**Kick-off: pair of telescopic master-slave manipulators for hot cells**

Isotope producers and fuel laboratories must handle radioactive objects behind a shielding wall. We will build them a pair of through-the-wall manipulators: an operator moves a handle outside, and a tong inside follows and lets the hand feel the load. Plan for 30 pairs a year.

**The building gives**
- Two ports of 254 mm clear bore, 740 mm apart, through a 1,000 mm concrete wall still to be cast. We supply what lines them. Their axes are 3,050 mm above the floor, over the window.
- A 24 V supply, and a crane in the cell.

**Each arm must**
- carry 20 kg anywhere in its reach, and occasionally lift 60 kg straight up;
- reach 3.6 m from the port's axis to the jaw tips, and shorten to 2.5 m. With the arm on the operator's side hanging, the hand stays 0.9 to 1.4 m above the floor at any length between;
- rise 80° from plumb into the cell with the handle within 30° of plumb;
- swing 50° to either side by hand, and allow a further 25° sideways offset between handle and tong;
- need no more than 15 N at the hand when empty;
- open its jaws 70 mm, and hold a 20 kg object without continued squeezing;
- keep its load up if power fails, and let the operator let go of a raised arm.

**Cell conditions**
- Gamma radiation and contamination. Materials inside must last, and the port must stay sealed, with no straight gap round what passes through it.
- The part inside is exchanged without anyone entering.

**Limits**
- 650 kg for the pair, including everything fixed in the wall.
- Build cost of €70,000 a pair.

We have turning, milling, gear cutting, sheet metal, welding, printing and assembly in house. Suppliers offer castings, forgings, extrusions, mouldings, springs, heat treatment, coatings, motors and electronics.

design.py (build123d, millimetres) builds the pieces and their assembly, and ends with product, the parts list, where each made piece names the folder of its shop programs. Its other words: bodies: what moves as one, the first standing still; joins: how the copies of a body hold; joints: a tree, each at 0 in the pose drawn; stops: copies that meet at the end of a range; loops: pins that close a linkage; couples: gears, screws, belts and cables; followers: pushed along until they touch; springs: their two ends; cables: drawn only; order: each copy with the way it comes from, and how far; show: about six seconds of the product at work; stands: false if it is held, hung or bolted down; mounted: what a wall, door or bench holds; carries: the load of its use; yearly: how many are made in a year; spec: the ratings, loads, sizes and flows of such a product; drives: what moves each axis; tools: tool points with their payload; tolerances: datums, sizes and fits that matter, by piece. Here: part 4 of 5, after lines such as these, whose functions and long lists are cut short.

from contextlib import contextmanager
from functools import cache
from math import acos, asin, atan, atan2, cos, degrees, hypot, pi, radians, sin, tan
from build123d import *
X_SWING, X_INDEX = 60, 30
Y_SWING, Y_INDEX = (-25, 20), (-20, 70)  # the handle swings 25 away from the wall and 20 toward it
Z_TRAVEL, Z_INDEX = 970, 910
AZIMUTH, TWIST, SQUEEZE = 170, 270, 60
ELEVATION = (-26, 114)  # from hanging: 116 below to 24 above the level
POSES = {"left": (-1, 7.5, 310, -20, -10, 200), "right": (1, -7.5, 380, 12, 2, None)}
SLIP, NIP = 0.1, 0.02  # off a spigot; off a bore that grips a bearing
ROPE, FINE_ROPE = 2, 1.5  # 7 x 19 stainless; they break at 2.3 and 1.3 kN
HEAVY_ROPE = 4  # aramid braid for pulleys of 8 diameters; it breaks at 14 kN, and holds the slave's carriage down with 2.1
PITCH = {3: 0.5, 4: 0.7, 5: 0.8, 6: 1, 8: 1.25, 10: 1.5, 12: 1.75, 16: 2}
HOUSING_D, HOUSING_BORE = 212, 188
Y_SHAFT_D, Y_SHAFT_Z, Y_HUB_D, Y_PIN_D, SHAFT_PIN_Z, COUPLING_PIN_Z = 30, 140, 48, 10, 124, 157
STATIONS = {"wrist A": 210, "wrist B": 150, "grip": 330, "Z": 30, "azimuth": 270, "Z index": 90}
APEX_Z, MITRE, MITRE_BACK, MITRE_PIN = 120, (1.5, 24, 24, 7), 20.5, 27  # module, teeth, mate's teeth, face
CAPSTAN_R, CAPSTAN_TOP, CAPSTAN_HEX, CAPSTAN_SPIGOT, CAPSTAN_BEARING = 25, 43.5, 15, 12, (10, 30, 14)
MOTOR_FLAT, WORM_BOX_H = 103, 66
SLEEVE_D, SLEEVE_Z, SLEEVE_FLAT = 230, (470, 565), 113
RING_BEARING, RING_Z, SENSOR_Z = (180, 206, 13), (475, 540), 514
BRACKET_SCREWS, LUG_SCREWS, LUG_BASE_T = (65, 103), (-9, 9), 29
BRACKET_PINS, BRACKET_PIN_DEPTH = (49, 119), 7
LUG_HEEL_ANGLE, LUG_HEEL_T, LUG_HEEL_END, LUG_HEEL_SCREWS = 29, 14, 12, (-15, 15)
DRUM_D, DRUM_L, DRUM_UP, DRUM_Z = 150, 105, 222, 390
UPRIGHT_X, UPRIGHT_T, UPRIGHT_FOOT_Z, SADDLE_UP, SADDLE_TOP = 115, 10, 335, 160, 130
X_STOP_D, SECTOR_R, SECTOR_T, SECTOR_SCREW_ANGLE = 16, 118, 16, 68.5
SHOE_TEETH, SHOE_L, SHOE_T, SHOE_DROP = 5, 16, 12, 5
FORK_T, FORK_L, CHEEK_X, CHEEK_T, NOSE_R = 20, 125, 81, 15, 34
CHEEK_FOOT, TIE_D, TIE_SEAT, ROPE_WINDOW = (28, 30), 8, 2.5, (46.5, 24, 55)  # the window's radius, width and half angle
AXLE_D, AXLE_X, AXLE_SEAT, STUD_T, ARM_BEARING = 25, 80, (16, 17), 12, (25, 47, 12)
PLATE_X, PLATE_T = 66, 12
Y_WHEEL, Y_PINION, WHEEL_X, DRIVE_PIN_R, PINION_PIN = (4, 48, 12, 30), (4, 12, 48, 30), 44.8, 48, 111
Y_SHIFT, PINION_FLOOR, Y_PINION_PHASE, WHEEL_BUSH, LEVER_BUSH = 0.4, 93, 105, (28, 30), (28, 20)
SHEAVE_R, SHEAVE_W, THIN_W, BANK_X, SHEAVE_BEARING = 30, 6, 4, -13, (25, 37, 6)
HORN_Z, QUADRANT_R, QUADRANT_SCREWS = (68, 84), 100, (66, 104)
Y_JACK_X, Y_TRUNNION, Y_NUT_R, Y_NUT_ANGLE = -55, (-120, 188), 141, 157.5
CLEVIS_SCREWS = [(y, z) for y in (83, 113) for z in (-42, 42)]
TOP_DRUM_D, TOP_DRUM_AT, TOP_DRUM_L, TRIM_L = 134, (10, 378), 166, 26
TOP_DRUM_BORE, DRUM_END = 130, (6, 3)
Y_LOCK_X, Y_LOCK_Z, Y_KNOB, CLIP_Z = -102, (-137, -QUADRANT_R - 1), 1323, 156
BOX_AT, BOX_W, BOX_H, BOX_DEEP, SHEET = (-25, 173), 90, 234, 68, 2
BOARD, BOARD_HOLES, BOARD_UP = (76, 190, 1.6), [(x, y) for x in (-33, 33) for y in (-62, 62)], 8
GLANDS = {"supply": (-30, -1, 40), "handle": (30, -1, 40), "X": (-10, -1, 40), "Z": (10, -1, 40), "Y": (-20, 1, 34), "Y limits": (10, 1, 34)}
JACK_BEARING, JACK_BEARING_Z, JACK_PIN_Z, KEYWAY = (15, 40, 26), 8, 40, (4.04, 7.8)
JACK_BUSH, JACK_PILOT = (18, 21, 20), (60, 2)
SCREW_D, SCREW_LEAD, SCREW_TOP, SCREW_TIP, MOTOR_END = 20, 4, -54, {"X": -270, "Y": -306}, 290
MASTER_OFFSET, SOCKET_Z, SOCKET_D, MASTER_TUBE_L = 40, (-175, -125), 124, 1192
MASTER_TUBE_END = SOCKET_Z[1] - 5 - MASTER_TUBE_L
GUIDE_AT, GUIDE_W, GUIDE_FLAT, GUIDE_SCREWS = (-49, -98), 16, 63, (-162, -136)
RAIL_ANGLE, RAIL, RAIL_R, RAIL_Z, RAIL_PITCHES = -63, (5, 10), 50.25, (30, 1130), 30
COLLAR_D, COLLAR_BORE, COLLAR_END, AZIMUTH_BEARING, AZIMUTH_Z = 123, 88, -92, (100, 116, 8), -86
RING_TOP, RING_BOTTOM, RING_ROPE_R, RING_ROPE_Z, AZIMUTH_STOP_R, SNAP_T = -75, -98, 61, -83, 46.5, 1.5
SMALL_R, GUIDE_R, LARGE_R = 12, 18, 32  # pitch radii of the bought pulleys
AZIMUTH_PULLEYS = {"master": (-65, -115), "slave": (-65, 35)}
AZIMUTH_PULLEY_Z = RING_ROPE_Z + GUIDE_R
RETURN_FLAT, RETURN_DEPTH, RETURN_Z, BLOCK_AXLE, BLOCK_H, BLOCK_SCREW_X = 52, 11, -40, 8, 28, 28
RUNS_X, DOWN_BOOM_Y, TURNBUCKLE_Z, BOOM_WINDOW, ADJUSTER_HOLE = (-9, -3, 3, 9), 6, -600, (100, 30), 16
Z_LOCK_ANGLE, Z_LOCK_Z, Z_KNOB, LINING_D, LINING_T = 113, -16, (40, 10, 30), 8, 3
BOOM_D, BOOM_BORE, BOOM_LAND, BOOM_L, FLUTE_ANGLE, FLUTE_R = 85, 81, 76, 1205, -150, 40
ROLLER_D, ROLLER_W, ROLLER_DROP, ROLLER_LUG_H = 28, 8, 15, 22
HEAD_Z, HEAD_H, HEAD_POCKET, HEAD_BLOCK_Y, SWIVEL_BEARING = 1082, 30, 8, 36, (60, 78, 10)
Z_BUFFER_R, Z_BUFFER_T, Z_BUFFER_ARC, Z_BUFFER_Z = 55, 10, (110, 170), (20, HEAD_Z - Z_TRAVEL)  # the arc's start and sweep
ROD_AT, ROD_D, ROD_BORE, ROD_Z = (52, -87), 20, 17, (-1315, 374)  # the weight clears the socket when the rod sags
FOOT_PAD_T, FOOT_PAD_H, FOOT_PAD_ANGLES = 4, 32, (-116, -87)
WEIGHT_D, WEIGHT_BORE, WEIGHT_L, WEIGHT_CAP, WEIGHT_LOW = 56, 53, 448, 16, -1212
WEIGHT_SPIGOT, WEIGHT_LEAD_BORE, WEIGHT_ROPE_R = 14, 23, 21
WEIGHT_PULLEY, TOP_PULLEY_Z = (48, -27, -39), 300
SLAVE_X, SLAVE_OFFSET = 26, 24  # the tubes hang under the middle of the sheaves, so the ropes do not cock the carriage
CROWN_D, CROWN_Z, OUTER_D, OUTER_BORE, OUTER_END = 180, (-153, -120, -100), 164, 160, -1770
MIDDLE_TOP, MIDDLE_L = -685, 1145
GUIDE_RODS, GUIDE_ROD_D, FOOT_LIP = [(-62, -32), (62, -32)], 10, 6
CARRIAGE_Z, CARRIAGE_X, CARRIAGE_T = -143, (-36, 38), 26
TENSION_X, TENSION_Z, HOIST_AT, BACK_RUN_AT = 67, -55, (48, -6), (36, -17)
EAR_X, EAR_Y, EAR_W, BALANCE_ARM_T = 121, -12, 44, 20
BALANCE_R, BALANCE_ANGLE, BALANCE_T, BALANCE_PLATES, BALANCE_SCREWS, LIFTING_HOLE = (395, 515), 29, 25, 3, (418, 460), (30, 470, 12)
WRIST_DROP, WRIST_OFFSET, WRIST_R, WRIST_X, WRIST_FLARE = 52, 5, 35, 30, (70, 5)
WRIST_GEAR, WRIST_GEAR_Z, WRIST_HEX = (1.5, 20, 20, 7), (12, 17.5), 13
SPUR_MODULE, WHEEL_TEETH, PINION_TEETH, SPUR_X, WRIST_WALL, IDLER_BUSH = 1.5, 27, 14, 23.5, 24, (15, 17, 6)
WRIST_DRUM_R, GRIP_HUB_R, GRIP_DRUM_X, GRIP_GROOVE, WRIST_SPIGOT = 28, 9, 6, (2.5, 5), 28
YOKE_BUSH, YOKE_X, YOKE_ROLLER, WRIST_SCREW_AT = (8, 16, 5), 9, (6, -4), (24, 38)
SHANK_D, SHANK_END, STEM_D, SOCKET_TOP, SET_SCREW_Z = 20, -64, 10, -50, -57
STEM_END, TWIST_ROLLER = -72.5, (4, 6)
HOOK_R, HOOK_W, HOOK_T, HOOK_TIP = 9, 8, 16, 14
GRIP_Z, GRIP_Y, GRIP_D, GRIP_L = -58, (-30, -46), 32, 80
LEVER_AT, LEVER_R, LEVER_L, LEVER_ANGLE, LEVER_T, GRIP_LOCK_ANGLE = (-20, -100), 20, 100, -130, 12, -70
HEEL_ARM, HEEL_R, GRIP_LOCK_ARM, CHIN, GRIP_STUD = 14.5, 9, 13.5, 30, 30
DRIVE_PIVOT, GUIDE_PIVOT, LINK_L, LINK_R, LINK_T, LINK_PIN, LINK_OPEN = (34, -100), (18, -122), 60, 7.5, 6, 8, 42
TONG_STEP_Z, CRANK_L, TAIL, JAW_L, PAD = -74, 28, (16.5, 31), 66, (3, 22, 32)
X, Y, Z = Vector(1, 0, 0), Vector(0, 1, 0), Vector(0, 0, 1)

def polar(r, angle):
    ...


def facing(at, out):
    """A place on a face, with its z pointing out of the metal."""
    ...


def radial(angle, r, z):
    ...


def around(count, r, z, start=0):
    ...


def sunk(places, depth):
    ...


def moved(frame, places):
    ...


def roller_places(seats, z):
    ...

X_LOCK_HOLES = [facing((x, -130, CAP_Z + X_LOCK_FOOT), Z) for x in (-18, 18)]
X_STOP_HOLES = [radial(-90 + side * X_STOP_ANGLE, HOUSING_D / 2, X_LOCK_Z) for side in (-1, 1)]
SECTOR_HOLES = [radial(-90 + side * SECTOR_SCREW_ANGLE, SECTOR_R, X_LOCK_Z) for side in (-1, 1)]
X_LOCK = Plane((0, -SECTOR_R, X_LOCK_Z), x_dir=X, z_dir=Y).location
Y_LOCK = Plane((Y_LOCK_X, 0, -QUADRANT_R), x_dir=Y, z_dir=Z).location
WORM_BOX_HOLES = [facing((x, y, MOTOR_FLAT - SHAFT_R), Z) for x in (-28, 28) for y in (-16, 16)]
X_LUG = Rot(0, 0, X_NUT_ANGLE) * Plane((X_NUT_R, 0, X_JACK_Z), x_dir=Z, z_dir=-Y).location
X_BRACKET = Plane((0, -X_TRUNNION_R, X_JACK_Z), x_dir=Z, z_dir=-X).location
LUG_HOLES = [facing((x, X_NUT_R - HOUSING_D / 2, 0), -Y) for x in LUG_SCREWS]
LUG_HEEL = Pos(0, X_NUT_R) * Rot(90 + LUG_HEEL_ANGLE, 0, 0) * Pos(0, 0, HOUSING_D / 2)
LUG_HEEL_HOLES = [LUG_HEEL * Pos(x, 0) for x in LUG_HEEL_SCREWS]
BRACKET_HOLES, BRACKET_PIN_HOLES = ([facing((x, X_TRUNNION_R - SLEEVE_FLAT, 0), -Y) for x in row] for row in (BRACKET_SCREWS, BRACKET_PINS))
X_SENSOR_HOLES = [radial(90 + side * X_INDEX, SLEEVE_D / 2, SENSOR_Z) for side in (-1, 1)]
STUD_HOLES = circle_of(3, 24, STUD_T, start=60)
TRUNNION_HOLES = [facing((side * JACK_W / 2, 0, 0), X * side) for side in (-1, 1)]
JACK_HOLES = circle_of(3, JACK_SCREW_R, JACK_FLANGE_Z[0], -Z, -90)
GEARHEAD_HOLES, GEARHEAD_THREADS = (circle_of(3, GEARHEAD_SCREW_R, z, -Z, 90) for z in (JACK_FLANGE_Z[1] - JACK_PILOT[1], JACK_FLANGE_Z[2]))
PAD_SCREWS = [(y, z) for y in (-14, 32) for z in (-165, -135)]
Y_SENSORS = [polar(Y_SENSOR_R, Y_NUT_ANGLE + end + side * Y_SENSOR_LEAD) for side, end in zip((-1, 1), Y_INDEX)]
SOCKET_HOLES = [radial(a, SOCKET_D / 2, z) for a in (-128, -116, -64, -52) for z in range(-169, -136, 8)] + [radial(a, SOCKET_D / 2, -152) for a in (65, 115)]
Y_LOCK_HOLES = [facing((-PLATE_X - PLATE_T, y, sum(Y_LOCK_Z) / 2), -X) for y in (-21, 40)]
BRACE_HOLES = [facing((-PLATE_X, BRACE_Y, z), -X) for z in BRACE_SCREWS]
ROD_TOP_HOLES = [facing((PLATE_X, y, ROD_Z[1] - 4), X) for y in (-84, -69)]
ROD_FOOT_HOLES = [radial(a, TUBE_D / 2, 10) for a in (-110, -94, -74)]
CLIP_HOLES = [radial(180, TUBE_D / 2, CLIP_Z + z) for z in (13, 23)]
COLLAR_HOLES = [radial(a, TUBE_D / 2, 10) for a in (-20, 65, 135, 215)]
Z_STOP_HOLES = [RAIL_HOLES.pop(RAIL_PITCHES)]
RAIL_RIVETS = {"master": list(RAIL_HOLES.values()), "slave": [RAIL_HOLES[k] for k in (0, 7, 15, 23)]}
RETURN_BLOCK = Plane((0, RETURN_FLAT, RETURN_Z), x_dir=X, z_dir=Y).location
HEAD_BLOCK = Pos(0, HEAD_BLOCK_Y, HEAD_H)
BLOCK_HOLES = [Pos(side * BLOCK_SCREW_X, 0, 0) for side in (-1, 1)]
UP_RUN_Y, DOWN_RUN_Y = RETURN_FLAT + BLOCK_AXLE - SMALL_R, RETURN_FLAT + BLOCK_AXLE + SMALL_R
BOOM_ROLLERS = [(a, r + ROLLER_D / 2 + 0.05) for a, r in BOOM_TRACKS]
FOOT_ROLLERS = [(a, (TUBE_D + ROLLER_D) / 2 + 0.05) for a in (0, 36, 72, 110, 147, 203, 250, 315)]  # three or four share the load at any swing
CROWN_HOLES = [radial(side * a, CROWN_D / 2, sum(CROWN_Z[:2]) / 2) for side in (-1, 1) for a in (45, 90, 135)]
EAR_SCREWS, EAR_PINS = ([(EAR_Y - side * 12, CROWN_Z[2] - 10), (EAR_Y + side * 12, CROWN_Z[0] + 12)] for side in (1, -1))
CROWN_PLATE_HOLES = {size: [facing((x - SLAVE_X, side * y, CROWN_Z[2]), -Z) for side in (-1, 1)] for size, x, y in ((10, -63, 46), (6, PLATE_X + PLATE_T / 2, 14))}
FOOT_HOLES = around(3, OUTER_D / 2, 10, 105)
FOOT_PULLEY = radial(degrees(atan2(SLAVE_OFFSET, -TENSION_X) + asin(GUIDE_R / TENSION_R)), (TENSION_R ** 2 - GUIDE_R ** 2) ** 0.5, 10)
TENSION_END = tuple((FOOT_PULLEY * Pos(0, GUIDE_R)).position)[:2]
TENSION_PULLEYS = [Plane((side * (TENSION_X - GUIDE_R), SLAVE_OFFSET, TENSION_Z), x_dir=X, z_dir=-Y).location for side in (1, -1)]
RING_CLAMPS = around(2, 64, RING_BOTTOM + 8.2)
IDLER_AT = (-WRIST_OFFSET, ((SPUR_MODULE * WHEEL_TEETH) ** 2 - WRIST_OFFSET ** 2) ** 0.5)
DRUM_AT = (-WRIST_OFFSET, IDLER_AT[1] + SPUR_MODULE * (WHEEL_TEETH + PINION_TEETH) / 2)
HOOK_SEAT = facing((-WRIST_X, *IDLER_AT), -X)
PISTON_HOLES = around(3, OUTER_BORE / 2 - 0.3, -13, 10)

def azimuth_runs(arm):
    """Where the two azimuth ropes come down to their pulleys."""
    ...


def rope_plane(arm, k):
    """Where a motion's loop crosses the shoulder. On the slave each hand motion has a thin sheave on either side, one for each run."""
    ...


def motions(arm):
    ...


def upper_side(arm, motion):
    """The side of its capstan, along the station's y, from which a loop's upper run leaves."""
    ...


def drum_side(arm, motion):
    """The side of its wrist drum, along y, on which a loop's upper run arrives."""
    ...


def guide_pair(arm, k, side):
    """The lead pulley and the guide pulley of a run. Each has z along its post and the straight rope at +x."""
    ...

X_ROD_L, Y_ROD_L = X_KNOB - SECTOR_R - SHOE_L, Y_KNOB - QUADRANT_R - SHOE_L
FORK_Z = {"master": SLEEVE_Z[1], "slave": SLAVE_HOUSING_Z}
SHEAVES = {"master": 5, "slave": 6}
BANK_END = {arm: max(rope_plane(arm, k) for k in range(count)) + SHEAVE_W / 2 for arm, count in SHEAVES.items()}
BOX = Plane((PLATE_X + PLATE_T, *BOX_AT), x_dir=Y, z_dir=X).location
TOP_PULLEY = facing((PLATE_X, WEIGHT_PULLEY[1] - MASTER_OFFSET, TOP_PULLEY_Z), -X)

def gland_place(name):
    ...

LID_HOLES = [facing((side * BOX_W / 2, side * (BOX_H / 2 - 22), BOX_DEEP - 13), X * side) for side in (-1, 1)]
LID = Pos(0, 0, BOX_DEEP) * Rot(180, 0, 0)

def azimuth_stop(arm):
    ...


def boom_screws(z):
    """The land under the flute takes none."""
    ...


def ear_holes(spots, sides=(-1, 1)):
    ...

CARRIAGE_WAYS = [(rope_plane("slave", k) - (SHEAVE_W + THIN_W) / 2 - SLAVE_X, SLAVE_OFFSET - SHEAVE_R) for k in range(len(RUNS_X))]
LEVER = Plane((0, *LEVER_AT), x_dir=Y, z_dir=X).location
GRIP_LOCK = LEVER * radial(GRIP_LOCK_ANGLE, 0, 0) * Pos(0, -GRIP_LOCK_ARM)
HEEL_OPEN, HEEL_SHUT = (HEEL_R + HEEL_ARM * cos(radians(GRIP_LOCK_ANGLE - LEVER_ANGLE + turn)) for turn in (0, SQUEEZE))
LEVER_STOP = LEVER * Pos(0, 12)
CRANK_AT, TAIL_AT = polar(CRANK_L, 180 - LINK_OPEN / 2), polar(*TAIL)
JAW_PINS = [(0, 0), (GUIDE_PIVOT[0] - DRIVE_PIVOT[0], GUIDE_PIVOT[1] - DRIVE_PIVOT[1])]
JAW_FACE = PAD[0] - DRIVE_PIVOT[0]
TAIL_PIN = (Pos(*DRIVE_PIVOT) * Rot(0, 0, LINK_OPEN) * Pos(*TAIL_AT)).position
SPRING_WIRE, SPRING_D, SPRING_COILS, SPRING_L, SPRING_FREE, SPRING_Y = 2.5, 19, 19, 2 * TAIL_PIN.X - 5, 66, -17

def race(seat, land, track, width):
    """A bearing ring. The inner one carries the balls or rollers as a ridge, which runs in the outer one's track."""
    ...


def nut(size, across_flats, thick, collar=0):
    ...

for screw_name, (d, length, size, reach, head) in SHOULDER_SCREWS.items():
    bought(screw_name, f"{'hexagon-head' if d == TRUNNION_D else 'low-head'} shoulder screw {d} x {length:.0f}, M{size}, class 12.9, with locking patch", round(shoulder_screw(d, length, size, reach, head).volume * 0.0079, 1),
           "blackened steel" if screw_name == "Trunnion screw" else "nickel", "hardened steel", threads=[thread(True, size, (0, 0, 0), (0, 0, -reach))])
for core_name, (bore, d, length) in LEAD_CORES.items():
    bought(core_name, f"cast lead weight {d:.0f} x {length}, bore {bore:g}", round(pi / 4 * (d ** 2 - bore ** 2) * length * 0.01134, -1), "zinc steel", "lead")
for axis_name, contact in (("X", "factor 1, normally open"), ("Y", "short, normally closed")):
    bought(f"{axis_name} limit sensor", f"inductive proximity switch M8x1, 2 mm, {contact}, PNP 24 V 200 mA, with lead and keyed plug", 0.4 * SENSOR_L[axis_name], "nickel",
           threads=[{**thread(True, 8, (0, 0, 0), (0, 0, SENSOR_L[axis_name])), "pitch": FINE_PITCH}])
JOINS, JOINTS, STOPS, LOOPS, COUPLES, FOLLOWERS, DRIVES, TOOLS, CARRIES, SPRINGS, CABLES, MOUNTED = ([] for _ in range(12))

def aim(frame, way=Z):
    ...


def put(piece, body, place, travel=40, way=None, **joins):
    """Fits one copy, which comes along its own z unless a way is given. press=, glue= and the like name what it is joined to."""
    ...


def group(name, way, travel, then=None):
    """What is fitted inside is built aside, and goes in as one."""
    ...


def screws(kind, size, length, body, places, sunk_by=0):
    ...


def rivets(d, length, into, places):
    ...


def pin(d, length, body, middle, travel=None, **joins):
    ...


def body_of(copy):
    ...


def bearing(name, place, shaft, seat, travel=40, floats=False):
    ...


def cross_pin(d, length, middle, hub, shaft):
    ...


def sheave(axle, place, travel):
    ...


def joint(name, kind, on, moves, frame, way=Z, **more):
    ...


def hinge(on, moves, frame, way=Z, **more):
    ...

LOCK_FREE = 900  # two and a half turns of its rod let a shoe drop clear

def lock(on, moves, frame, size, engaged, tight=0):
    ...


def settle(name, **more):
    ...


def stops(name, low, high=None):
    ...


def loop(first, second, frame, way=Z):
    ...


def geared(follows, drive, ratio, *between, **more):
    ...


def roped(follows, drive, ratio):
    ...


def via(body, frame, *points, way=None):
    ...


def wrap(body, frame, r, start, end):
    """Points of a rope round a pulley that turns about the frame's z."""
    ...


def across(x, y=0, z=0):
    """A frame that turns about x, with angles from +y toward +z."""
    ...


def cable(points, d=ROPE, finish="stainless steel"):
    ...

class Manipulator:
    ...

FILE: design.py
    def build_telescope(self, arm, body):
        frame, turn, head, boom, c = self.tube[arm], self.ring[arm], self.head[arm], self.boom[arm], self.copies
        c[arm, "tube"] = put("Master tube" if arm == "master" else "Middle tube", body, frame)
        rail = put("Rail", body, frame * Rot(0, 0, RAIL_ANGLE), MASTER_TUBE_L)
        rivets(3, 6, rail, moved(frame, RAIL_RIVETS[arm]))
        with group("collar", -aim(frame), Z_BUFFER_Z[1] + 20):
            c[arm, "collar"] = put(f"{arm.title()} collar", body, frame)
            stop = pin(3, 10, body, frame * azimuth_stop(arm) * Pos(0, 0, -1.5), press=c[arm, "collar"])
            seat = frame * Pos(0, 0, AZIMUTH_Z)
            put("Ring circlip", self(arm, "ring"), seat * Pos(0, 0, AZIMUTH_BEARING[2]), -20)
            put("Azimuth bearing inner ring", body, seat, -20, press=c[arm, "collar"])
            race = put("Azimuth bearing outer ring", self(arm, "ring"), seat, 0)
            put("Collar circlip", body, seat * Pos(0, 0, -SNAP_T), -20, snap=c[arm, "collar"])
            with group("azimuth ring", -aim(frame), 20):
                c[arm, "ring"] = put("Azimuth ring", self(arm, "ring"), turn, press=race)
                self.fit_rollers(c[arm, "ring"], turn, roller_places(BOOM_ROLLERS, RING_BOTTOM))
            screws("button", 5, 8, self(arm, "ring"), moved(turn, RING_CLAMPS))  # the azimuth ropes are drawn tight and clamped under these
            self.fit_pulley_block(body, frame * RETURN_BLOCK, 4, 35)
            for angle in AZIMUTH_PULLEYS[arm]:
                self.fit_pulley("Guide pulley", body, frame * radial(angle, COLLAR_D / 2, AZIMUTH_PULLEY_Z))
            low = put("Z buffer", body, frame, glue=c[arm, "collar"])  # rubber adhesive, on primer
        screws("button", 5, 12, body, moved(frame, COLLAR_HOLES))
        with group("boom", aim(frame), MASTER_TUBE_L + self.out + 140):
            with group("boom head", aim(frame), 40):
                plug = put("Boom plug", self(arm, "boom"), boom * Pos(0, 0, BOOM_L))
                piston = put("Boom head", self(arm, "head"), head)
                bearing("Swivel bearing", head * Pos(0, 0, 5), plug, piston)
                put("Head circlip", self(arm, "head"), head * Pos(0, 0, 5 + SWIVEL_BEARING[2]), 20, snap=piston)
                put("Plug circlip", self(arm, "boom"), head * Pos(0, 0, 5 + SWIVEL_BEARING[2]), 20, snap=plug)
                self.fit_pulley_block(self(arm, "head"), head * HEAD_BLOCK, 3, 40)
                put("Z adjuster", self(arm, "head"), head * Pos(RUNS_X[3], UP_RUN_Y, 6))
            c[arm, "boom"] = put("Boom", self(arm, "boom"), boom, -40)
            screws("flat", 4, 12, self(arm, "boom"), moved(boom, boom_screws(BOOM_L - 10)))
        high, = screws("button", 5, 12, body, moved(frame, Z_STOP_HOLES))
        self.build_wrist(arm)
        joint(self(arm, "Z"), "slide", body, self(arm, "head"), head * Pos(0, 0, HEAD_H / 2), -Z, range=[-self.out, Z_TRAVEL - self.out])
        joint(self(arm, "azimuth"), "hinge", body, self(arm, "ring"), seat * Pos(0, 0, 4), range=[-AZIMUTH - self.azimuth, AZIMUTH - self.azimuth])
        joint(self(arm, "boom"), "slide", self(arm, "ring"), self(arm, "boom"), turn * Pos(0, 0, RING_BOTTOM - ROLLER_DROP), -Z, range=[-self.out, Z_TRAVEL - self.out])
        loop(self(arm, "boom"), self(arm, "head"), head * Pos(0, 0, 10))
        if arm == "master":
            stops(self(arm, "Z"), (piston, high), (piston, low))
            stops(self(arm, "azimuth"), (c[arm, "ring"], stop))

    @staticmethod
    def fit_rollers(carrier, frame, places):
        for place in moved(frame, places):
            put("Track roller", body_of(carrier), place, way=-aim(frame))
            pin(6, 20, body_of(carrier), place, press=carrier)

    @staticmethod
    def fit_pulley(piece, body, seat):
        put(piece, body, seat * Pos(0, 0, 4), 20)
        put("Pulley screw", body, seat, 20)

    @staticmethod
    def fit_pulley_block(body, frame, count, screw_l):
        with group("pulley block", aim(frame), 30):
            put("Pulley block", body, frame)
            row = [put("Small pulley" if k < count else "Block sleeve", body, frame * across(x, 0, BLOCK_AXLE), way=-aim(frame)) for k, x in enumerate(RUNS_X)]
            axle = pin(6, 50, body, frame * across(0, 0, BLOCK_AXLE), 65)
            JOINS.extend([wheel, axle, "press"] for wheel in row[:count])
        screws("cap", 4, screw_l, body, moved(frame, sunk(BLOCK_HOLES, -BLOCK_H)))

    def spur_places(self, arm, side):
        """Side wheel, idler and drum pinion, each turned so that its teeth mesh."""
        lean = degrees(atan2(IDLER_AT[1], IDLER_AT[0]))
        wheel = side * (180 / WRIST_GEAR[1] + self.twist - 90)
        idler = 2 * lean + 180 + 180 / WHEEL_TEETH - wheel
        pinion = 270 + (180 - (idler - 90) * WHEEL_TEETH) / PINION_TEETH
        return [self.wrist[arm] * Plane((0, *at), x_dir=(0, *polar(1, angle)), z_dir=X * side).location for at, angle in (((0, 0), wheel), (IDLER_AT, idler), (DRUM_AT, pinion))]

    def build_wrist(self, arm):
        frame, hand, boom, c = self.wrist[arm], self.hand[arm], self(arm, "boom"), self.copies
        yoke, shank = self(arm, "yoke"), self(arm, "hand")
        with group("wrist", -aim(frame), 60):
            cross = put("Yoke", yoke, frame)
            put("Yoke roller", yoke, frame * across(-2, *YOKE_ROLLER), way=aim(frame))
            pin(3, 16, yoke, frame * across(0, *YOKE_ROLLER), press=cross)
            with group("shank", -aim(frame), 70):
                c[arm, "shank"] = put("Shank", shank, hand)
                c[arm, "output gear"] = put("Wrist gear", shank, hand * Rot(180, 0, 0), -20, glue=c[arm, "shank"])
            put("Stem circlip", yoke, frame * Pos(0, 0, SHANK_END - 1.15), -10, snap=cross)
            for side, motion in ((1, "wrist B"), (-1, "wrist A")):
                place, turning, gear = self.spur_places(arm, side)[0], self(arm, motion, "wheel"), self(arm, motion, "gear")
                put("Yoke pin", yoke, place, press=cross)
                with group("side wheel", aim(place), 30):
                    c[arm, motion, "wheel"] = put("Side wheel", turning, place)
                    c[arm, motion, "side gear"] = put("Wrist gear", gear, place, -20)
                hinge(boom, turning, frame * Pos(side * WRIST_GEAR_Z[1], 0), X)
                hinge(yoke, gear, frame * Pos(side * sum(WRIST_GEAR_Z) / 2, 0), X)
                loop(turning, gear, place * Pos(7, 0, sum(WRIST_GEAR_Z) / 2))
            for side, motion, piece in ((1, "wrist B", "Right wrist shell"), (-1, "wrist A", "Left wrist shell")):
                (axis, middle, top), idler, drum_body = self.spur_places(arm, side), self(arm, motion, "idler"), self(arm, motion, "drum")
                with group("wrist half", aim(axis), 60):
                    c[arm, "shell"] = put(piece, boom, frame)
                    put("Yoke bush", boom, axis * Pos(0, 0, SPUR_X + 0.1), -30, press=c[arm, "shell"])
                    with group("idler", -aim(axis), 30):
                        c[arm, motion, "idler"] = put("Idler", idler, middle)
                        put("Idler bush", idler, middle * Pos(0, 0, WRIST_WALL - 0.2 - IDLER_BUSH[2]), 10, press=c[arm, motion, "idler"])
                    if side > 0:
                        pin(8, 60, boom, top, -65)
                    with group("wrist drum", -aim(axis), 60):
                        c[arm, motion, "drum"] = put("Drum pinion", drum_body, top)
                        put("Wrist drum", drum_body, top, -20, glue=c[arm, motion, "drum"])
                    if side > 0:
                        put("Grip drum", self(arm, "grip drum"), frame * across(0, *DRUM_AT) * Rot(0, 0, -22 if arm == "master" else -158), -60)
                hinge(boom, idler, frame * Pos(side * (SPUR_X - 3), *IDLER_AT), X)
                hinge(boom, drum_body, frame * Pos(side * (SPUR_X - 8), *DRUM_AT), X)
            hinge(boom, self(arm, "grip drum"), frame * Pos(0, *DRUM_AT), X)
            screws("cap", 4, 30, boom, [frame * facing((12 - WRIST_X, *WRIST_SCREW_AT), -X)])
        screws("flat", 4, 10, boom, moved(self.boom[arm], boom_screws(10)))
        if arm == "master":
            screws("set", 6, 8, boom, [frame * HOOK_SEAT])
        else:
            CARRIES.append({"on": [put("Load hook", boom, frame, way=-aim(frame, X))], "newtons": 600})
            screws("flat", 6, 20, boom, [frame * HOOK_SEAT * Pos(0, 0, HOOK_W)])
        track = frame * Pos(0, 0, STEM_END - SLIP + TWIST_ROLLER[1] / 2)
        if arm == "master":
            roller = pin(*TWIST_ROLLER, self("twist roller"), track * Pos(STEM_D / 2, 0), -10)
        with group("handle" if arm == "master" else "tong", -aim(frame), 30):
            socket = self.build_handle() if arm == "master" else self.build_tong()
        screws("set", 6, 8, shank, [hand * facing((0, SHANK_D / 2 + 7, SET_SCREW_Z), Y)])
        joint(self(arm, "elevation"), "hinge", boom, yoke, frame, X, range=list(ELEVATION))
        joint(self(arm, "twist"), "hinge", yoke, shank, frame * Pos(0, 0, -40), range=[-TWIST - self.twist, TWIST - self.twist])
        if arm == "master":
            hinge(yoke, self("twist roller"), track, range=[-TWIST / 2, TWIST / 2])
            FOLLOWERS.append({"joint": self("twist roller"), "between": [roller, socket], "pushed": True})
            stops(self(arm, "twist"), (roller, cross))
            stops(self(arm, "elevation"), (c[arm, "shank"], c[arm, "shell"]))
            settle(self(arm, "elevation"), holds_by="hand")

    def build_handle(self):
        frame, body = self.hand["master"], self("master hand")
        handle = put("Handle body", body, frame)
        lever = put("Grip lever", self("lever"), frame * LEVER, way=-aim(frame, Y))
        pin(6, 26, body, frame * LEVER, press=handle)
        stop = pin(6, 26, body, frame * LEVER_STOP, press=handle)
        root = frame * Plane((0, GRIP_Y[0], GRIP_Z), x_dir=X, z_dir=-Y).location
        screws("stud", 8, 50, body, [root * Pos(0, 0, 39)])
        put("Switch head", body, root, 50)
        put("Grip", body, root * Pos(0, 0, GRIP_Y[0] - GRIP_Y[1]))
        put("Grip knob", self("grip lock"), frame * GRIP_LOCK * Pos(0, 0, HEEL_OPEN + GRIP_STUD), 25)
        lock(body, self("grip lock"), frame * GRIP_LOCK * Pos(0, 0, CHIN - 5), 6, CHIN - HEEL_OPEN + 1, 360 * (HEEL_SHUT - HEEL_OPEN) / PITCH[6])
        settle(self("grip lock"), after={self("grip"): SQUEEZE})
        joint(self("grip"), "hinge", body, self("lever"), frame * LEVER, -Z, range=[0, SQUEEZE], holds_by="hand")
        stops(self("grip"), (lever, stop))
        return handle

    def build_tong(self):
        frame, body, hooks = self.hand["slave"], self("slave hand"), []
        tong = put("Tong body", body, frame)
        front, lap = -aim(frame, Y), LINK_T / 2 + 0.1
        for side, name in ((1, "first"), (-1, "second")):
            half, jaw, links = frame * Rot(0, 0, 90 - 90 * side), self(name, "jaw"), {}
            for piece, (x, z) in (("Drive link", DRIVE_PIVOT), ("Guide link", GUIDE_PIVOT)):
                link = self(name, piece.lower())
                links[link] = half * Plane((x, 0, z), x_dir=X, z_dir=-Y).location * Rot(0, 0, LINK_OPEN)
                copy = put(piece, link, links[link], way=front)
                put("Link screw", body, frame * facing((side * x, lap, z), -Y), 20)
                hinge(body, link, links[link], -Z, **{"range": [0, LINK_OPEN]} if piece == "Drive link" else {})
                if piece == "Drive link":
                    put("Spring pin", link, frame * facing((side * TAIL_PIN.X, 0, TAIL_PIN.Y), -Y), press=copy)
                    hooks.append([link, list((frame * Pos(side * SPRING_L / 2, SPRING_Y, TAIL_PIN.Y)).position)])
            (drive, first), (guide, second) = [(link, place * Pos(0, -LINK_L)) for link, place in links.items()]
            finger = Location(first.position, half.orientation)
            with group("jaw", aim(half, Y), 30):
                put("Jaw pad", jaw, finger * Plane((JAW_FACE, 0, PAD[2] / 2 - JAW_L), x_dir=Z, z_dir=-X).location, glue=put("Jaw", jaw, finger))
            for x, z in JAW_PINS:
                put("Link screw", jaw, finger * facing((x, lap, z), -Y), 20)
            hinge(drive, jaw, first)
            loop(jaw, guide, second)
        spring = put("Jaw spring", body, frame * facing((SPRING_L / 2, SPRING_Y, TAIL_PIN.Y), -X), way=front)
        SPRINGS.append({"copy": spring, "from": hooks[0], "to": hooks[1]})
        TOOLS.append({"on": tong, "at": list((frame * Pos(0, 0, DRIVE_PIVOT[1] - LINK_L - JAW_L + PAD[2] / 2)).position), "payload_kg": 20})
        return tong

    def fit_y_wheel(self, arm, body, angle, axle):
        """The wheel and the sheaves beside it; gives the wheel's drive pins."""
        frame, fork = self.shoulder[arm], self.fork_body[arm]
        place = frame * Plane((0, 0, 0), x_dir=(0, *polar(1, angle)), z_dir=-X).location
        with group("Y wheel", -aim(place), 160):
            self.copies[arm, "Y wheel"] = wheel = put("Y wheel", body, place)
            put("Wheel bush", body, place * Pos(0, 0, WHEEL_X - WHEEL_BUSH[1]), press=wheel)
            pins = [pin(16, 40, body, place * Pos(side * DRIVE_PIN_R, 0, WHEEL_X), press=wheel) for side in (1, -1)[:1 + (arm == "slave")]]
        if arm == "master":
            put("Carriage spacer", fork, frame * across(BANK_X), 100)
        for x in sorted(rope_plane(arm, k) for k in range(SHEAVES[arm])):
            for side in (-1, 0, 1):
                if not side:
                    sheave(axle, frame * across(x), 100)
                elif arm == "slave" and x < rope_plane(arm, 5):
                    put("Thin sheave", fork, frame * across(x + side * (SHEAVE_W + THIN_W) / 2), 100, press=axle)
        put(f"{arm.title()} spacer", fork, frame * across(BANK_END[arm]), 70)
        return pins

    def fit_arm_bearing(self, arm, side, axle, plate):
        bearing("Arm bearing", self.shoulder[arm] * facing((side * (AXLE_X - ARM_BEARING[2]), 0, 0), X * side), axle, plate, 20)

    def fit_studs(self, arm):
        for side in (-1, 1):
            place = self.shoulder[arm] * Plane((side * (CHEEK_X + CHEEK_T), 0, 0), x_dir=Y, z_dir=X * side).location
            put("Pivot stud", self.fork_body[arm], place)
            screws("flat", 6, 25, self.fork_body[arm], moved(place, STUD_HOLES))
        outer = CHEEK_X + CHEEK_T
        screws("stud", TIE_D, 2 * (outer + STUD_T + 1), self.fork_body[arm], [self.shoulder[arm] * across(outer + STUD_T + 1)])
        for side in (-1, 1):
            put("Tie nut", self.fork_body[arm], self.shoulder[arm] * facing((side * (outer + TIE_SEAT), 0, 0), X * side), 15)

    def build_slave_arm(self):
        frame, outer, carriage, body, middle = self.shoulder["slave"], self.outer, self.carriage, self("slave arm"), self("middle tube")
        foot, top, length = outer * Pos(0, 0, OUTER_END), self.tube["slave"] * Pos(0, 0, MIDDLE_L), -OUTER_END
        with group("slave arm", -aim(frame, Y), 200):
            self.build_telescope("slave", middle)
            with group("foot ring", Z, MIDDLE_L):
                ring_copy = put("Foot ring", body, foot)
                self.fit_rollers(ring_copy, foot, roller_places(FOOT_ROLLERS, -FOOT_LIP))
                put("Tension pulley", body, foot * FOOT_PULLEY, way=Z)
                pin(8, 20, body, foot * FOOT_PULLEY, press=ring_copy)
                put("Rope adjuster", body, foot * facing((TENSION_X, SLAVE_OFFSET, -FOOT_LIP - 14), -Z))
            put("Piston", middle, top)
            screws("set", 8, 20, middle, moved(top, sunk(PISTON_HOLES, 4.2)))
            for at in GUIDE_RODS:
                put("Guide rod", body, outer * Pos(*at), MIDDLE_L)
            with group("carriage", Z, 700):
                axle = put("Carriage axle", self("carriage"), carriage * across(0, SLAVE_OFFSET))
                for k in range(len(STATIONS)):
                    place = carriage * across(rope_plane("slave", k) - SLAVE_X, SLAVE_OFFSET)
                    for side in (-1, 1)[k // 5:]:
                        put("Thin sheave", self("carriage"), place * Pos(0, 0, side * THIN_W / 2), 90, press=axle)
                    if k < 5:
                        put("Carriage spacer", self("carriage"), place * Pos(0, 0, THIN_W), 90)
                yoke = put("Carriage", self("carriage"), carriage, -60)
                screws("flat", 6, 25, self("carriage"), [carriage * facing((x + side * 12, SLAVE_OFFSET, 0), X * side) for side, x in zip((-1, 1), CARRIAGE_X)])
                for place in moved(carriage, TENSION_PULLEYS):
                    put("Tension pulley", self("carriage"), place, way=-Z)
                    pin(8, 24, self("carriage"), place, -30, press=yoke)
            tube = put("Outer tube", body, outer, length)
            screws("button", 5, 12, body, moved(foot, FOOT_HOLES))
            with group("slave shoulder", Z, 60):
                plate = put("Slave drive plate", body, frame)
                axle = put("Shoulder axle", self("wall tube"), frame * across(0), 60)
                self.fit_arm_bearing("slave", -1, axle, plate)
                JOINS.extend([drive_pin, plate, "press"] for drive_pin in self.fit_y_wheel("slave", body, -90, axle))
                self.fit_arm_bearing("slave", 1, axle, put("Slave side plate", body, frame, way=aim(frame, X)))
                crown = put("Slave crown", body, outer, -30, glue=tube)  # epoxy
                for size, places in CROWN_PLATE_HOLES.items():
                    screws("cap", size, 35, body, moved(outer, sunk(places, CROWN_Z[1] - CROWN_Z[2])))
            screws("button", 8, 16, body, moved(outer, CROWN_HOLES))
        self.fit_studs("slave")
        for side in (-1, 1):
            for place in moved(frame, sunk(ear_holes(EAR_PINS, [side]), -2)):
                pin(8, 20, body, place, press=crown)
            put("Balance arm", body, frame * across(side * (EAR_X + BALANCE_ARM_T / 2)), 20 * side)
            screws("cap", 10, 35, body, moved(frame, sunk(ear_holes(EAR_SCREWS, [side]), -BALANCE_ARM_T)))
            seat = frame * Plane((side * (EAR_X + BALANCE_ARM_T), -SLAVE_OFFSET, 0), x_dir=Y * side, z_dir=X * side).location
            for k in range(BALANCE_PLATES):
                put("Balance weight", body, seat * Pos(0, 0, k * BALANCE_T))
            screws("flat", 12, 100, body, [seat * Pos(0, r, BALANCE_PLATES * BALANCE_T) for r in BALANCE_SCREWS])
        joint(self("slave Y"), "hinge", self("wall tube"), body, frame, -X, range=[Y_SWING[0], Y_SWING[1] + Y_INDEX[1]])
        joint(self("Z index"), "slide", body, middle, top * Pos(0, 0, -10), -Z, range=[-self.lowered, Z_INDEX - self.lowered])
        joint(self("carriage"), "slide", body, self("carriage"), carriage * Pos(*GUIDE_RODS[0], TENSION_Z), range=[-self.lowered / 2, (Z_INDEX - self.lowered) / 2])

    def build_master_arm(self):
        frame, body, c = self.shoulder["master"], self("master arm"), self.copies
        socket, right = frame * Pos(0, -MASTER_OFFSET), aim(frame, X)
        self.lever = frame * Rot(self.index + Y_NUT_ANGLE + 180, 0, 0) * Pos(Y_JACK_X, -Y_NUT_R)

        def fit_mast(side, piece):
            c[piece] = put(piece, body, frame, way=right * side)
            for pair, length in ((PAD_SCREWS[:2], 20), (PAD_SCREWS[2:], 25)):
                screws("flat", 8, length, body, [socket * facing((side * (PLATE_X + PLATE_T), *at), X * side) for at in pair])
            return c[piece]

        with group("master arm", -aim(frame, Y), 200):
            self.build_telescope("master", body)
            bonded = put("Socket", body, socket, 60, glue=c["master", "tube"])  # epoxy
            rivets(4, 6, bonded, moved(socket, SOCKET_HOLES))
            put("Guide block", body, socket, way=-aim(frame, Y))
            screws("button", 4, 12, body, [socket * facing((0, -GUIDE_FLAT - 7, z), -Y) for z in GUIDE_SCREWS])
            for side in (-1, 1):
                self.fit_pulley("Guide pulley", body, socket * facing((side * GUIDE_W / 2, *GUIDE_AT), X * side))
            mast = fit_mast(-1, "Left mast")
            axle = put("Shoulder axle", self("sleeve"), frame * across(0), -170)
            self.fit_arm_bearing("master", -1, axle, mast)
            put("Thrust washer", self("sleeve"), frame * across(ARM_BEARING[2] - AXLE_X), 160)
            with group("Y lever", right, 160):
                c["Y lever"] = put("Y lever", self("Y lever"), self.lever)
                put("Lever bush", self("Y lever"), frame * across(Y_JACK_X - 10), press=c["Y lever"])
            self.fit_y_wheel("master", self("Y wheel"), self.index + Y_NUT_ANGLE, axle)
            self.fit_arm_bearing("master", 1, axle, fit_mast(1, "Right mast"))
        self.fit_studs("master")

    def fit_jack(self, axis, trunnion, nut_at, pin_way, carrier, pushed, away):
        """A gear motor in trunnions on one body turns a self-locking screw through a nut on the other."""
        frame = Plane(trunnion, x_dir=pin_way, z_dir=trunnion - nut_at).location
        nut_place = frame * Pos(0, 0, -(trunnion - nut_at).length)
        body, spindle, nut = self(axis, "jack"), self(axis, "screw"), self(axis, "nut")
        with group(f"{axis} jack", away, 90):
            spindle_copy, seat = put(f"{axis} lead screw", spindle, frame), frame * Pos(0, 0, JACK_BEARING_Z)
            guide = put("Jack bush", body, seat * Pos(0, 0, -1 - JACK_BUSH[2]), 70)
            put("Jack bearing inner ring", spindle, seat, press=spindle_copy)
            race = put("Jack bearing outer ring", body, seat, 0)
            pin(6, 24, spindle, frame * radial(90, 0, JACK_PIN_Z), press=put("Jack coupling", spindle, frame))
            JOINS.append([guide, put("Jack housing", body, frame, -380, press=race), "press"])
            with group("motor", aim(frame), 60):
                motor, rotor = put("Gear motor", body, frame), put("Gear motor shaft", spindle, frame, 0)
                put("Motor flange", body, frame, -40)
                screws("flat", 4, 20, body, moved(frame, GEARHEAD_HOLES))
            screws("cap", 6, 20, body, moved(frame, JACK_HOLES))
            lead_nut = put("Lead nut", nut, nut_place, -220)
        for holder, place in ((body, frame), (nut, nut_place)):
            for seat_place in TRUNNION_HOLES:
                put("Trunnion screw", holder, place * seat_place, 20)
        hinge(carrier, body, frame, X)
        hinge(body, spindle, seat * Pos(0, 0, 8))
        reach = (trunnion - nut_at).length
        joint(nut, "slide", body, nut, nut_place, -Z, range=[14 - SCREW_TOP - reach, -SCREW_TIP[axis] - 8 - reach])
        loop(nut, pushed, nut_place, X)
        geared(spindle, nut, 360 / SCREW_LEAD, spindle_copy, lead_nut, unit=True)
        # 21 N m (27 peak) on a Tr20x4 screw at 38 % give 12.5 kN (16); the shortest arm under load is 128 mm in X and 103 mm in Y
        arm = {"X": 128, "Y": 103}[axis]
        DRIVES.append({"joint": self(axis, "index"), "by": [motor, rotor], "rated": round(12.5 * arm, -1), "peak": round(16 * arm, -1), "speed": 1.6, "brake": True})
        settle(self(axis, "index"), holds_by=[spindle_copy, lead_nut])

    def build_x_axis(self):
        end, fork, body, sleeve, c = self.end["master"], self.fork["master"], self("wall tube"), self("sleeve"), self.copies
        apex, rotor = self.station("master", "Z index"), self("Z motor")
        with group("Z motor", aim(apex), 70):
            turned = apex * Rot(0, 0, 180 / MITRE[1])
            motor, shaft = put("Worm motor", body, apex), put("Worm motor shaft", rotor, turned, 0)
            c["Z motor gear"] = put("Mitre pinion", rotor, turned, -30)
            cross_pin(4, 22, turned * radial(0, 0, MITRE_PIN), c["Z motor gear"], shaft)
        screws("cap", 5, 75, body, moved(apex, sunk(WORM_BOX_HOLES, -WORM_BOX_H)))
        hinge(body, rotor, apex * Pos(0, 0, 65))
        DRIVES.append({"joint": self("Z index"), "by": [motor, shaft], "rated": 780, "peak": 1000, "speed": 57, "brake": True})
        sector = put("X lock sector", body, end, 60, way=-Z)
        screws("flat", 6, 25, body, moved(end, SECTOR_HOLES))
        ends = [pin(X_STOP_D, 40, body, end * place * Pos(0, 0, 8), press=c["master", "housing"]) for place in X_STOP_HOLES]
        with group("X lock", -Z, 40):
            holder = put("X lock block", "wall", end)
            c["X shoe"] = put("Lock shoe", self("X shoe"), end * X_LOCK)
        screws("cap", 8, 25, "wall", moved(end, X_LOCK_HOLES), 50)
        shoe = self.fit_lock("X", "wall", end * X_LOCK, "X knob", Pos(0, 0, 18 - X_ROD_L))
        # The two units swing in one plane: for a full swing, the other one's arms are first moved out of it
        aside = {f"{other} {name}": to for other in POSES if other != self.name for name, to in (("Y lock", LOCK_FREE), ("Y swing", Y_SWING[0]), ("Y index", 60), ("X swing", 0), ("X index", 0))}
        settle(self("X swing"), holds_by=[shoe, sector], after={self("X lock"): LOCK_FREE, **aside})
        stops(self("X swing"), (ends[0], holder), (ends[1], holder))
        with group("drum saddle", Z, 200):
            saddle = put("Drum saddle", body, end * Pos(0, 0, DRUM_Z))
            for side in (-1, 1):
                pin(10, 24, body, end * facing((side * (UPRIGHT_X - 2), SADDLE_UP, DRUM_Z), X * side), press=saddle)
                put("Drum upright", body, end * across(side * (UPRIGHT_X + UPRIGHT_T / 2)), 30 * side)
        screws("cap", 10, 35, body, [end * facing((0, SADDLE_TOP, DRUM_Z), Y)])
        for side in (-1, 1):
            foot = end * facing((side * HOUSING_D / 2, 0, UPRIGHT_FOOT_Z), X * side)
            put("Upright spacer", body, foot, way=-Z)
            screws("cap", 10, 30, body, [foot * Pos(0, 0, UPRIGHT_X + UPRIGHT_T - HOUSING_D / 2)])
            seat = end * facing((side * (UPRIGHT_X + UPRIGHT_T), DRUM_UP, DRUM_Z), X * side)
            screws("stud", 12, 132, body, [seat * Pos(0, 0, 132 - UPRIGHT_T)])
            put("Side drum", body, seat, 130)
            put("Lock nut", body, seat * Pos(0, 0, DRUM_L))
        pin(10, 24, body, end * X_LUG * LUG_HEEL * Pos(0, 0, 1), press=c["master", "housing"])
        put("X nut lug", body, end * X_LUG, way=aim(end * X_LUG * LUG_HEEL))
        screws("cap", 8, 40, body, moved(end * X_LUG, sunk(LUG_HOLES, -LUG_BASE_T)))
        screws("cap", 8, 25, body, moved(end * X_LUG, sunk(LUG_HEEL_HOLES, -LUG_HEEL_T)))
        for place in moved(fork * X_BRACKET, sunk(BRACKET_PIN_HOLES, BRACKET_PIN_DEPTH - 10)):
            pin(12, 20, sleeve, place, press=c["sleeve"])
        put("X bracket", sleeve, fork * X_BRACKET, way=-aim(fork, Y))
        screws("cap", 12, 30, sleeve, moved(fork * X_BRACKET, sunk(BRACKET_HOLES, -18)))
        for place in moved(fork, X_SENSOR_HOLES):
            put("X limit sensor", sleeve, place * Pos(0, 0, 1 - (SLEEVE_D - RING_BEARING[0]) / 2))
            put("Sensor nut", sleeve, place, 20)
        joint(self("X index"), "hinge", body, sleeve, end * Pos(0, 0, SENSOR_Z), -Z, range=[-X_INDEX - self.tilt, X_INDEX - self.tilt])
        self.fit_jack("X", (fork * X_BRACKET).position, (end * X_LUG).position, Y, sleeve, body, Vector(0.5, 0, -1).normalized())

    def fit_lock(self, axis, carrier, rim, knob, knob_place):
        """A long rod screws a toothed shoe up into a notched rim; unscrewed, it lets the shoe drop."""
        body, tip, shoe = self(axis, "lock"), rim * Pos(0, 0, -SHOE_L), self.copies[f"{axis} shoe"]
        rod = put(f"{axis} lock rod", body, tip, -Y_ROD_L)
        put(knob, body, tip * knob_place * Rot(180, 0, 0))
        lock(carrier, body, tip * Pos(0, 0, -SHOE_DROP - 8) * Rot(180, 0, 0), *((12, 25) if axis == "X" else (10, 22)))
        joint(self(axis, "shoe"), "slide", carrier, self(axis, "shoe"), rim * Pos(0, 0, -SHOE_L / 2), -Z, range=[0, SHOE_DROP])
        FOLLOWERS.append({"joint": self(axis, "shoe"), "between": [shoe, rod], "toward": 1})
        return shoe

    def build_y_axis(self):
        frame, tube, body, c = self.shoulder["master"], self.tube["master"], self("master arm"), self.copies
        outer, left = PLATE_X + PLATE_T, -aim(frame, X)
        with group("Y lock", left, 40):
            put("Y lock block", body, frame)
            c["Y shoe"] = put("Lock shoe", self("Y shoe"), frame * Y_LOCK)
        screws("cap", 10, 40, body, moved(frame, sunk(Y_LOCK_HOLES, -28)))
        for at in Y_SENSORS:
            put("Y limit sensor", body, frame * facing((-PLATE_X, *at), -X))
            put("Sensor nut", body, frame * facing((-outer, *at), -X), 20)
        face = frame * across(-CHEEK_X - CHEEK_T - STUD_T)
        quadrant = put("Quadrant", self("sleeve"), face, -40)
        screws("flat", 10, 25, self("sleeve"), [face * facing((y, 0, 0), -Z) for y in QUADRANT_SCREWS])
        put("Rod clip", body, tube * Pos(0, 0, CLIP_Z), way=left)
        rivets(3, 4, c["master", "tube"], moved(tube, sunk(CLIP_HOLES, -SHEET)))
        shoe = self.fit_lock("Y", body, frame * Y_LOCK, "Ball knob", Pos(0, 0, 1 - Y_ROD_L))
        clevis = frame * Pos(Y_JACK_X, *Y_TRUNNION)
        put("Y clevis", body, clevis, way=-left)
        screws("cap", 10, 30, body, [clevis * facing((-outer - Y_JACK_X, *at), -X) for at in CLEVIS_SCREWS], 60)
        if self.name == "left":
            put("Brace", body, frame, way=aim(frame, Y))
            screws("cap", 5, 20, body, moved(frame, sunk(BRACE_HOLES, -PLATE_T)))
        screws("stud", 12, 236, body, [frame * across(TOP_DRUM_L - PLATE_X + 16, *TOP_DRUM_AT)])
        for piece, x, side, length in (("Top drum", -PLATE_X, 1, TOP_DRUM_L), ("Trim drum", -outer, -1, TRIM_L)):
            seat = frame * facing((x, *TOP_DRUM_AT), X * side)
            if piece == "Top drum":
                with group("top drum", aim(seat), length + 20):
                    shell = put(piece, body, seat)
                    put("Drum core", body, seat * Pos(0, 0, sum(DRUM_END)), length, glue=shell)
                    for place in (Pos(), Pos(0, 0, length) * Rot(180, 0, 0)):
                        put("Drum end", body, seat * place, -20, glue=shell)
            else:
                put(piece, body, seat, length + 20)
            put("Lock nut", body, seat * Pos(0, 0, length), 20)
        joint(self("Y swing"), "hinge", self("sleeve"), body, frame, X, range=list(Y_SWING), holds_by=[shoe, quadrant], after={self("Y lock"): LOCK_FREE})
        stops(self("Y swing"), (c["Left mast"], c["master", "fork plate"]))
        joint(self("Y index"), "hinge", body, self("Y lever"), frame * Pos(Y_JACK_X, 0), X, range=[end - self.index for end in Y_INDEX])
        hinge(self("sleeve"), self("Y wheel"), frame * Pos(10 - WHEEL_X, 0), X)
        loop(self("Y lever"), self("Y wheel"), self.lever * Pos(0, Y_NUT_R - DRIVE_PIN_R), X)
        hinge(self("sleeve"), self("Y pinion"), self.end["master"] * Pos(0, 0, FORK_Z["master"] + FORK_T - 6), -Z)
        loop(self("Y pinion"), self("Y shaft"), self.y_shaft["master"] * radial(0, 20, SHAFT_PIN_Z))
        self.fit_jack("Y", clevis.position, self.lever.position, -left, body, self("Y lever"), -aim(frame, Y))

    def build_z_weight(self):
        frame, tube, weight, body, c = self.shoulder["master"], self.tube["master"], self.weight, self("master arm"), self.copies
        rod, length = frame * Pos(ROD_AT[0], ROD_AT[1] - MASTER_OFFSET), ROD_Z[1] - ROD_Z[0]
        self.fit_pulley("Large pulley", body, tube * facing(WEIGHT_PULLEY, X))
        put("Rod foot", body, tube, way=-aim(tube, Y))
        screws("button", 5, 16, body, moved(tube, sunk(ROD_FOOT_HOLES[:2], -FOOT_PAD_T)))
        screws("flat", 5, 20, body, moved(tube, sunk(ROD_FOOT_HOLES[2:], -8)))
        with group("weight rod", aim(rod), 14, -aim(rod, Y) * 150):
            put("Weight rod", body, rod)
            with group("Z weight", aim(rod), length):
                tube_copy = put("Z weight", self("Z weight"), weight)
                put("Weight core", self("Z weight"), weight * Pos(0, 0, WEIGHT_SPIGOT), WEIGHT_L, glue=tube_copy)
                for place in (Rot(180, 0, 0), Pos(0, 0, WEIGHT_L)):
                    put("Weight cap", self("Z weight"), weight * place, glue=tube_copy)
            buffer = put("Buffer", body, rod * Pos(0, 0, ROD_Z[1] - 20))
            put("Rod top", body, frame, glue=buffer)
        screws("flat", 5, 20, body, moved(frame, sunk(ROD_TOP_HOLES, -PLATE_T)))
        put("Pulley sleeve", body, frame * TOP_PULLEY, 30)
        put("Large pulley", body, frame * TOP_PULLEY * Pos(0, 0, 14), 30)
        put("Top pulley screw", body, frame * TOP_PULLEY, 30)
        contact, behind = moved(tube, around(2, BOOM_D / 2, Z_LOCK_Z, Z_LOCK_ANGLE))
        with group("counter pad", aim(behind), 30):
            put("Lining", body, behind * Pos(0, 0, SLIP), -10, glue=screws("set", 10, 16, body, [behind * Pos(0, 0, SLIP + LINING_T + 16)])[0])
        with group("Z lock", aim(contact), 30):
            lining = put("Lining", self("Z lock"), contact, -10, glue=put("Z knob", self("Z lock"), contact * Pos(0, 0, LINING_T + Z_KNOB[2])))
        lock(body, self("Z lock"), contact * Pos(0, 0, 10), 10, 20)  # 3 N m on the knob hold 680 N
        for motion in ("Z", "azimuth"):
            settle(self("master", motion), holds_by=[lining, c["master", "boom"]], after={self("Z lock"): 90})
        joint(self("Z weight"), "slide", body, self("Z weight"), weight * Pos(0, 0, WEIGHT_L / 2), range=[-self.out, Z_TRAVEL - self.out])

    def build_box(self):
        frame, body = self.shoulder["master"] * BOX, self("master arm")
        with group("box", aim(frame), 40):
            box = put("Box", body, frame)
            for name in GLANDS:
                put("Gland", body, frame * gland_place(name), snap=box)
        for at in BOARD_HOLES:
            put("Standoff", body, frame * Pos(*at, SHEET), 80)
        put("Relay board", body, frame * Pos(0, 0, SHEET + BOARD_UP), 70)
        screws("button", 3, 6, body, [frame * Pos(*at, SHEET + BOARD_UP + BOARD[2]) for at in BOARD_HOLES])
        with group("lid", aim(frame), 30):
            lid = put("Lid", body, frame * LID)
            for place in sunk(LID_HOLES, 2 * SHEET + 0.1):
                put("Clinch nut", body, frame * place * Rot(180, 0, 0), 10, press=lid)
        screws("button", 4, 8, body, moved(frame, LID_HOLES))

    def couple(self):
        """Hand, gears, drum, rope, capstan, mitre pair, shaft, and the same backward in the cell: 1:1 over all."""
        c, mm = self.copies, degrees(1) / CAPSTAN_R

        def turns(arm, motion):
            """Degrees of a capstan for one mm or degree of its motion, by what its upper run pays out."""
            paid = {"Z": degrees(1), "azimuth": RING_ROPE_R * (1 if arm == "slave" else -1)}.get(motion, -drum_side(arm, motion) * WRIST_DRUM_R)
            return upper_side(arm, motion) * paid / CAPSTAN_R

        for motion in motions("master"):
            near, shaft, far = self("master", motion, "capstan"), self(motion, "shaft"), self("slave", motion, "capstan")
            part = motion if motion in ("Z", "azimuth") else f"{motion} drum"
            roped(near, self("master", part), turns("master", motion))
            geared(shaft, near, -1, c["master", motion, "pinion"], c["master", motion, "gear"])
            geared(far, shaft, 1, c["slave", motion, "gear"], c["slave", motion, "pinion"])
            roped(self("slave", part), far, 1 / turns("slave", motion))
        wound = (LEVER_R + ROPE / 2) / GRIP_HUB_R
        roped(self("master grip drum"), self("grip"), -wound)
        for link in ("first drive link", "second drive link"):
            roped(self(link), self("slave grip drum"), LINK_OPEN / SQUEEZE / wound)
        for side, motion in ((-1, "wrist A"), (1, "wrist B")):
            for arm, train in (("master", ("wheel", "idler", "drum")), ("slave", ("drum", "idler", "wheel"))):
                geared(self(arm, motion, "gear"), self(arm, "twist"), side, c[arm, motion, "side gear"], c[arm, "output gear"])
                for drive, follows in zip(train, train[1:]):
                    teeth = [PINION_TEETH if name == "drum" else WHEEL_TEETH for name in (drive, follows)]
                    geared(self(arm, motion, follows), self(arm, motion, drive), -teeth[0] / teeth[1], c[arm, motion, follows], c[arm, motion, drive])
        step_up = Y_WHEEL[1] / Y_PINION[1]
        geared(self("Y pinion"), self("Y wheel"), step_up, c["master", "Y pinion"], c["master", "Y wheel"])
        geared(self("slave Y"), self("Y shaft"), 1 / step_up, c["slave", "Y wheel"], c["slave", "Y pinion"])
        roped(self("Z weight"), self("master Z"), 1)
        roped(self("carriage"), self("Z index"), 0.5)
        roped(self("slave Z index capstan"), self("Z index"), mm)
        geared(self("Z index shaft"), self("slave Z index capstan"), 1, c["slave", "Z index", "pinion"], c["slave", "Z index", "gear"])
        geared(self("Z motor"), self("Z index shaft"), -1, c["Z motor gear"], c["master", "Z index", "pinion"])

    def reeve(self, arm):
        """Each motion is a loop of two runs. One goes straight down the boom and one by the collar and the boom's head, so the loop keeps its length."""
        frame, tube, head, wrist, fork = self.shoulder[arm], self.tube[arm], self.head[arm], self.wrist[arm], self.fork_body[arm]
        body, boom = self(arm, "arm"), self(arm, "boom")
        stage = body if arm == "master" else self("middle tube")
        for k, motion in enumerate(motions(arm)):
            apex, plane, upper = self.station(arm, motion), rope_plane(arm, k), upper_side(arm, motion)
            lane = RUNS_X[sum(rope_plane(arm, other) < plane for other in range(len(RUNS_X) - 1))]
            for side in (1, -1):
                x, leaves = plane - side, 180 if side > 0 else -360
                run = via(self(arm, motion, "capstan"), apex, (0, upper * side * (CAPSTAN_R + 0.1), (MITRE_BACK + CAPSTAN_TOP) / 2 - upper * side), way=-X)
                pair = guide_pair(arm, k, side)
                for way in (1, -1):
                    post, other = pair[::way]
                    aside, _, ahead = (post.inverse() * other).position
                    bend = degrees(atan2(-aside, ahead) + asin(2 * SMALL_R / hypot(aside, ahead)))
                    run += wrap(self("wall tube"), self.end[arm] * post * Rot(90, 0, 0), SMALL_R + 0.1, *(0, bend)[::way])
                run += wrap(fork, frame * across(x), SHEAVE_R + 0.1, 90 * side, leaves)
                if motion == "Z index" and side > 0:
                    cable(run + via(stage, tube, (*HOIST_AT, MIDDLE_L + 10), way=-Z))
                    continue
                if arm == "slave":
                    riding, second = plane - side * THIN_W / 2, plane - side * (SHEAVE_W + THIN_W) / 2
                    run += wrap(self("carriage"), self.carriage * across(riding - SLAVE_X, SLAVE_OFFSET), SHEAVE_R + 0.1, leaves, leaves + side * 180)
                    if motion == "Z index":
                        cable(run + via(body, self.outer, (*BACK_RUN_AT, CROWN_Z[1]), way=Z))
                        continue
                    run += wrap(body, frame * across(second), SHEAVE_R + 0.1, leaves - side * 180, leaves)
                    if side > 0 and motion != "azimuth":
                        run += via(self("carriage"), self.carriage, (*CARRIAGE_WAYS[k], TENSION_Z - CARRIAGE_T / 2), way=-Z)
                if motion == "azimuth":
                    n = side > 0
                    if arm == "master":
                        run = run[:-1] if side > 0 else run + wrap(fork, frame * across(x), SHEAVE_R + 0.1, 0, -55)[1:]
                        run += wrap(body, frame * across(-side * (GUIDE_W / 2 + 4), GUIDE_AT[0] - MASTER_OFFSET, GUIDE_AT[1]), GUIDE_R + 0.1, 130, 180)
                    else:
                        run += via(stage, tube, *[(*azimuth_runs(arm)[not n], MIDDLE_L + z) for z in (14, -34)], way=-Z)
                        n = not n
                    angle, turn = AZIMUTH_PULLEYS[arm][n], 1 if n else -1
                    run += wrap(stage, tube * radial(angle, COLLAR_D / 2 + 4, AZIMUTH_PULLEY_Z), GUIDE_R + 0.1, 90 * turn, 0)
                    clamp = angle - turn * (200 + (turn * angle - 200) % 180) + self.azimuth
                    groove = wrap(stage, tube * Pos(0, 0, RING_ROPE_Z + turn), RING_ROPE_R + 0.1, angle - 25 * turn, clamp + 20 * turn)
                    cable(run + groove + via(self(arm, "ring"), tube, (*polar(65.3, clamp + 12 * turn), RING_ROPE_Z), (*polar(65.3, clamp + 4 * turn), RING_BOTTOM + 8)))
                    continue
                if side < 0:
                    if arm == "slave":
                        run += via(stage, tube, *[(lane, DOWN_RUN_Y, MIDDLE_L + z) for z in (14, -34)], way=-Z)
                    run += wrap(stage, tube * across(lane, RETURN_FLAT + BLOCK_AXLE, RETURN_Z), SMALL_R + 0.1, 0, -180)
                if motion == "Z":
                    cable(run + via(self(arm, "head"), head, (lane, HEAD_BLOCK_Y, HEAD_H + BLOCK_H) if side > 0 else (lane, UP_RUN_Y, HEAD_H + 6), way=Z * -side))
                    continue
                if side < 0:
                    run += wrap(self(arm, "head"), head * across(lane, HEAD_BLOCK_Y, HEAD_H + BLOCK_AXLE), SMALL_R + 0.1, 0, 180)
                    run += via(self(arm, "head"), head, (lane, HEAD_BLOCK_Y - SMALL_R - 1, -30), way=-Z)
                else:
                    run += via(self(arm, "head"), head, *[(lane, DOWN_BOOM_Y, z) for z in (-30, TURNBUCKLE_Z)], way=-Z)
                # The two wrist loops run against each other, and the grip against the load, so their pulls on the boom mostly cancel
                behind = side * drum_side(arm, motion)
                x = sum(GRIP_GROOVE) / 2 if motion == "grip" else (2 * k - 1) * (GRIP_DRUM_X + WRIST_GEAR_Z[1]) / 2 + side
                first, *turns = wrap(self(arm, motion, "drum"), wrist * across(x, *DRUM_AT), WRIST_DRUM_R + 0.1, 90 - 90 * behind, 90 - 180 * behind)
                cable(run + [(boom, *first[1:]), *turns], ROPE if motion == "grip" else FINE_ROPE)
        self.reeve_grip(arm)
        if arm == "master":
            x, y, z = WEIGHT_PULLEY
            for height, turn, on_head, on_weight in ((z, -180, 0, -WEIGHT_CAP), (TOP_PULLEY_Z - MASTER_TUBE_END, 180, HEAD_H, WEIGHT_L + WEIGHT_CAP)):
                cable(via(self(arm, "head"), head, (x + 4, y + LARGE_R, on_head), way=Z * turn) + wrap(body, tube * across(x + 4, y, height), LARGE_R + 0.1, 0, turn)
                      + via(self("Z weight"), self.weight, (0, WEIGHT_ROPE_R, on_weight), way=Z * -turn))
        else:
            foot = self.outer * Pos(0, 0, OUTER_END)
            run = via(body, foot, (TENSION_X, SLAVE_OFFSET, -FOOT_LIP - 19), way=Z)
            for place, start in zip(TENSION_PULLEYS, (0, 90)):
                run += wrap(self("carriage"), self.carriage * place, GUIDE_R + 0.1, start, start + 90)
            cable(run + wrap(body, foot * FOOT_PULLEY, GUIDE_R + 0.1, -90, 90) + via(stage, tube, (*TENSION_END, MIDDLE_L + 10), way=Z), HEAVY_ROPE, "yellow fabric")

    def reeve_grip(self, arm):
        """An aramid braid with spliced ends (4 kN; 1 kN at full grip) from the grip drum's hub through the yoke's stem; in the tong it forks to the two cranks."""
        wrist, hand = self.wrist[arm], self.hand[arm]
        *turns, last = wrap(self(arm, "grip drum"), wrist * across(0, *DRUM_AT), GRIP_HUB_R + 0.1, 90, 0)
        run = [*turns, (self(arm, "boom"), *last[1:])] + via(self(arm, "yoke"), wrist, (0, 0, 0), (0, 0, STEM_END), way=-Z)
        if arm == "master":
            return cable(run + wrap(self("lever"), hand * LEVER, LEVER_R + 1.1, 0, -5), finish="yellow fabric")
        crank = (Pos(*DRIVE_PIVOT) * Rot(0, 0, LINK_OPEN) * Pos(*CRANK_AT)).position
        for side, link in ((1, "first drive link"), (-1, "second drive link")):
            cable(run + via(self(arm, "hand"), hand, (0, 0, -80), way=-Z) + via(self(link), hand, (side * crank.X, 0, crank.Y + 5), way=-Z), finish="yellow fabric")
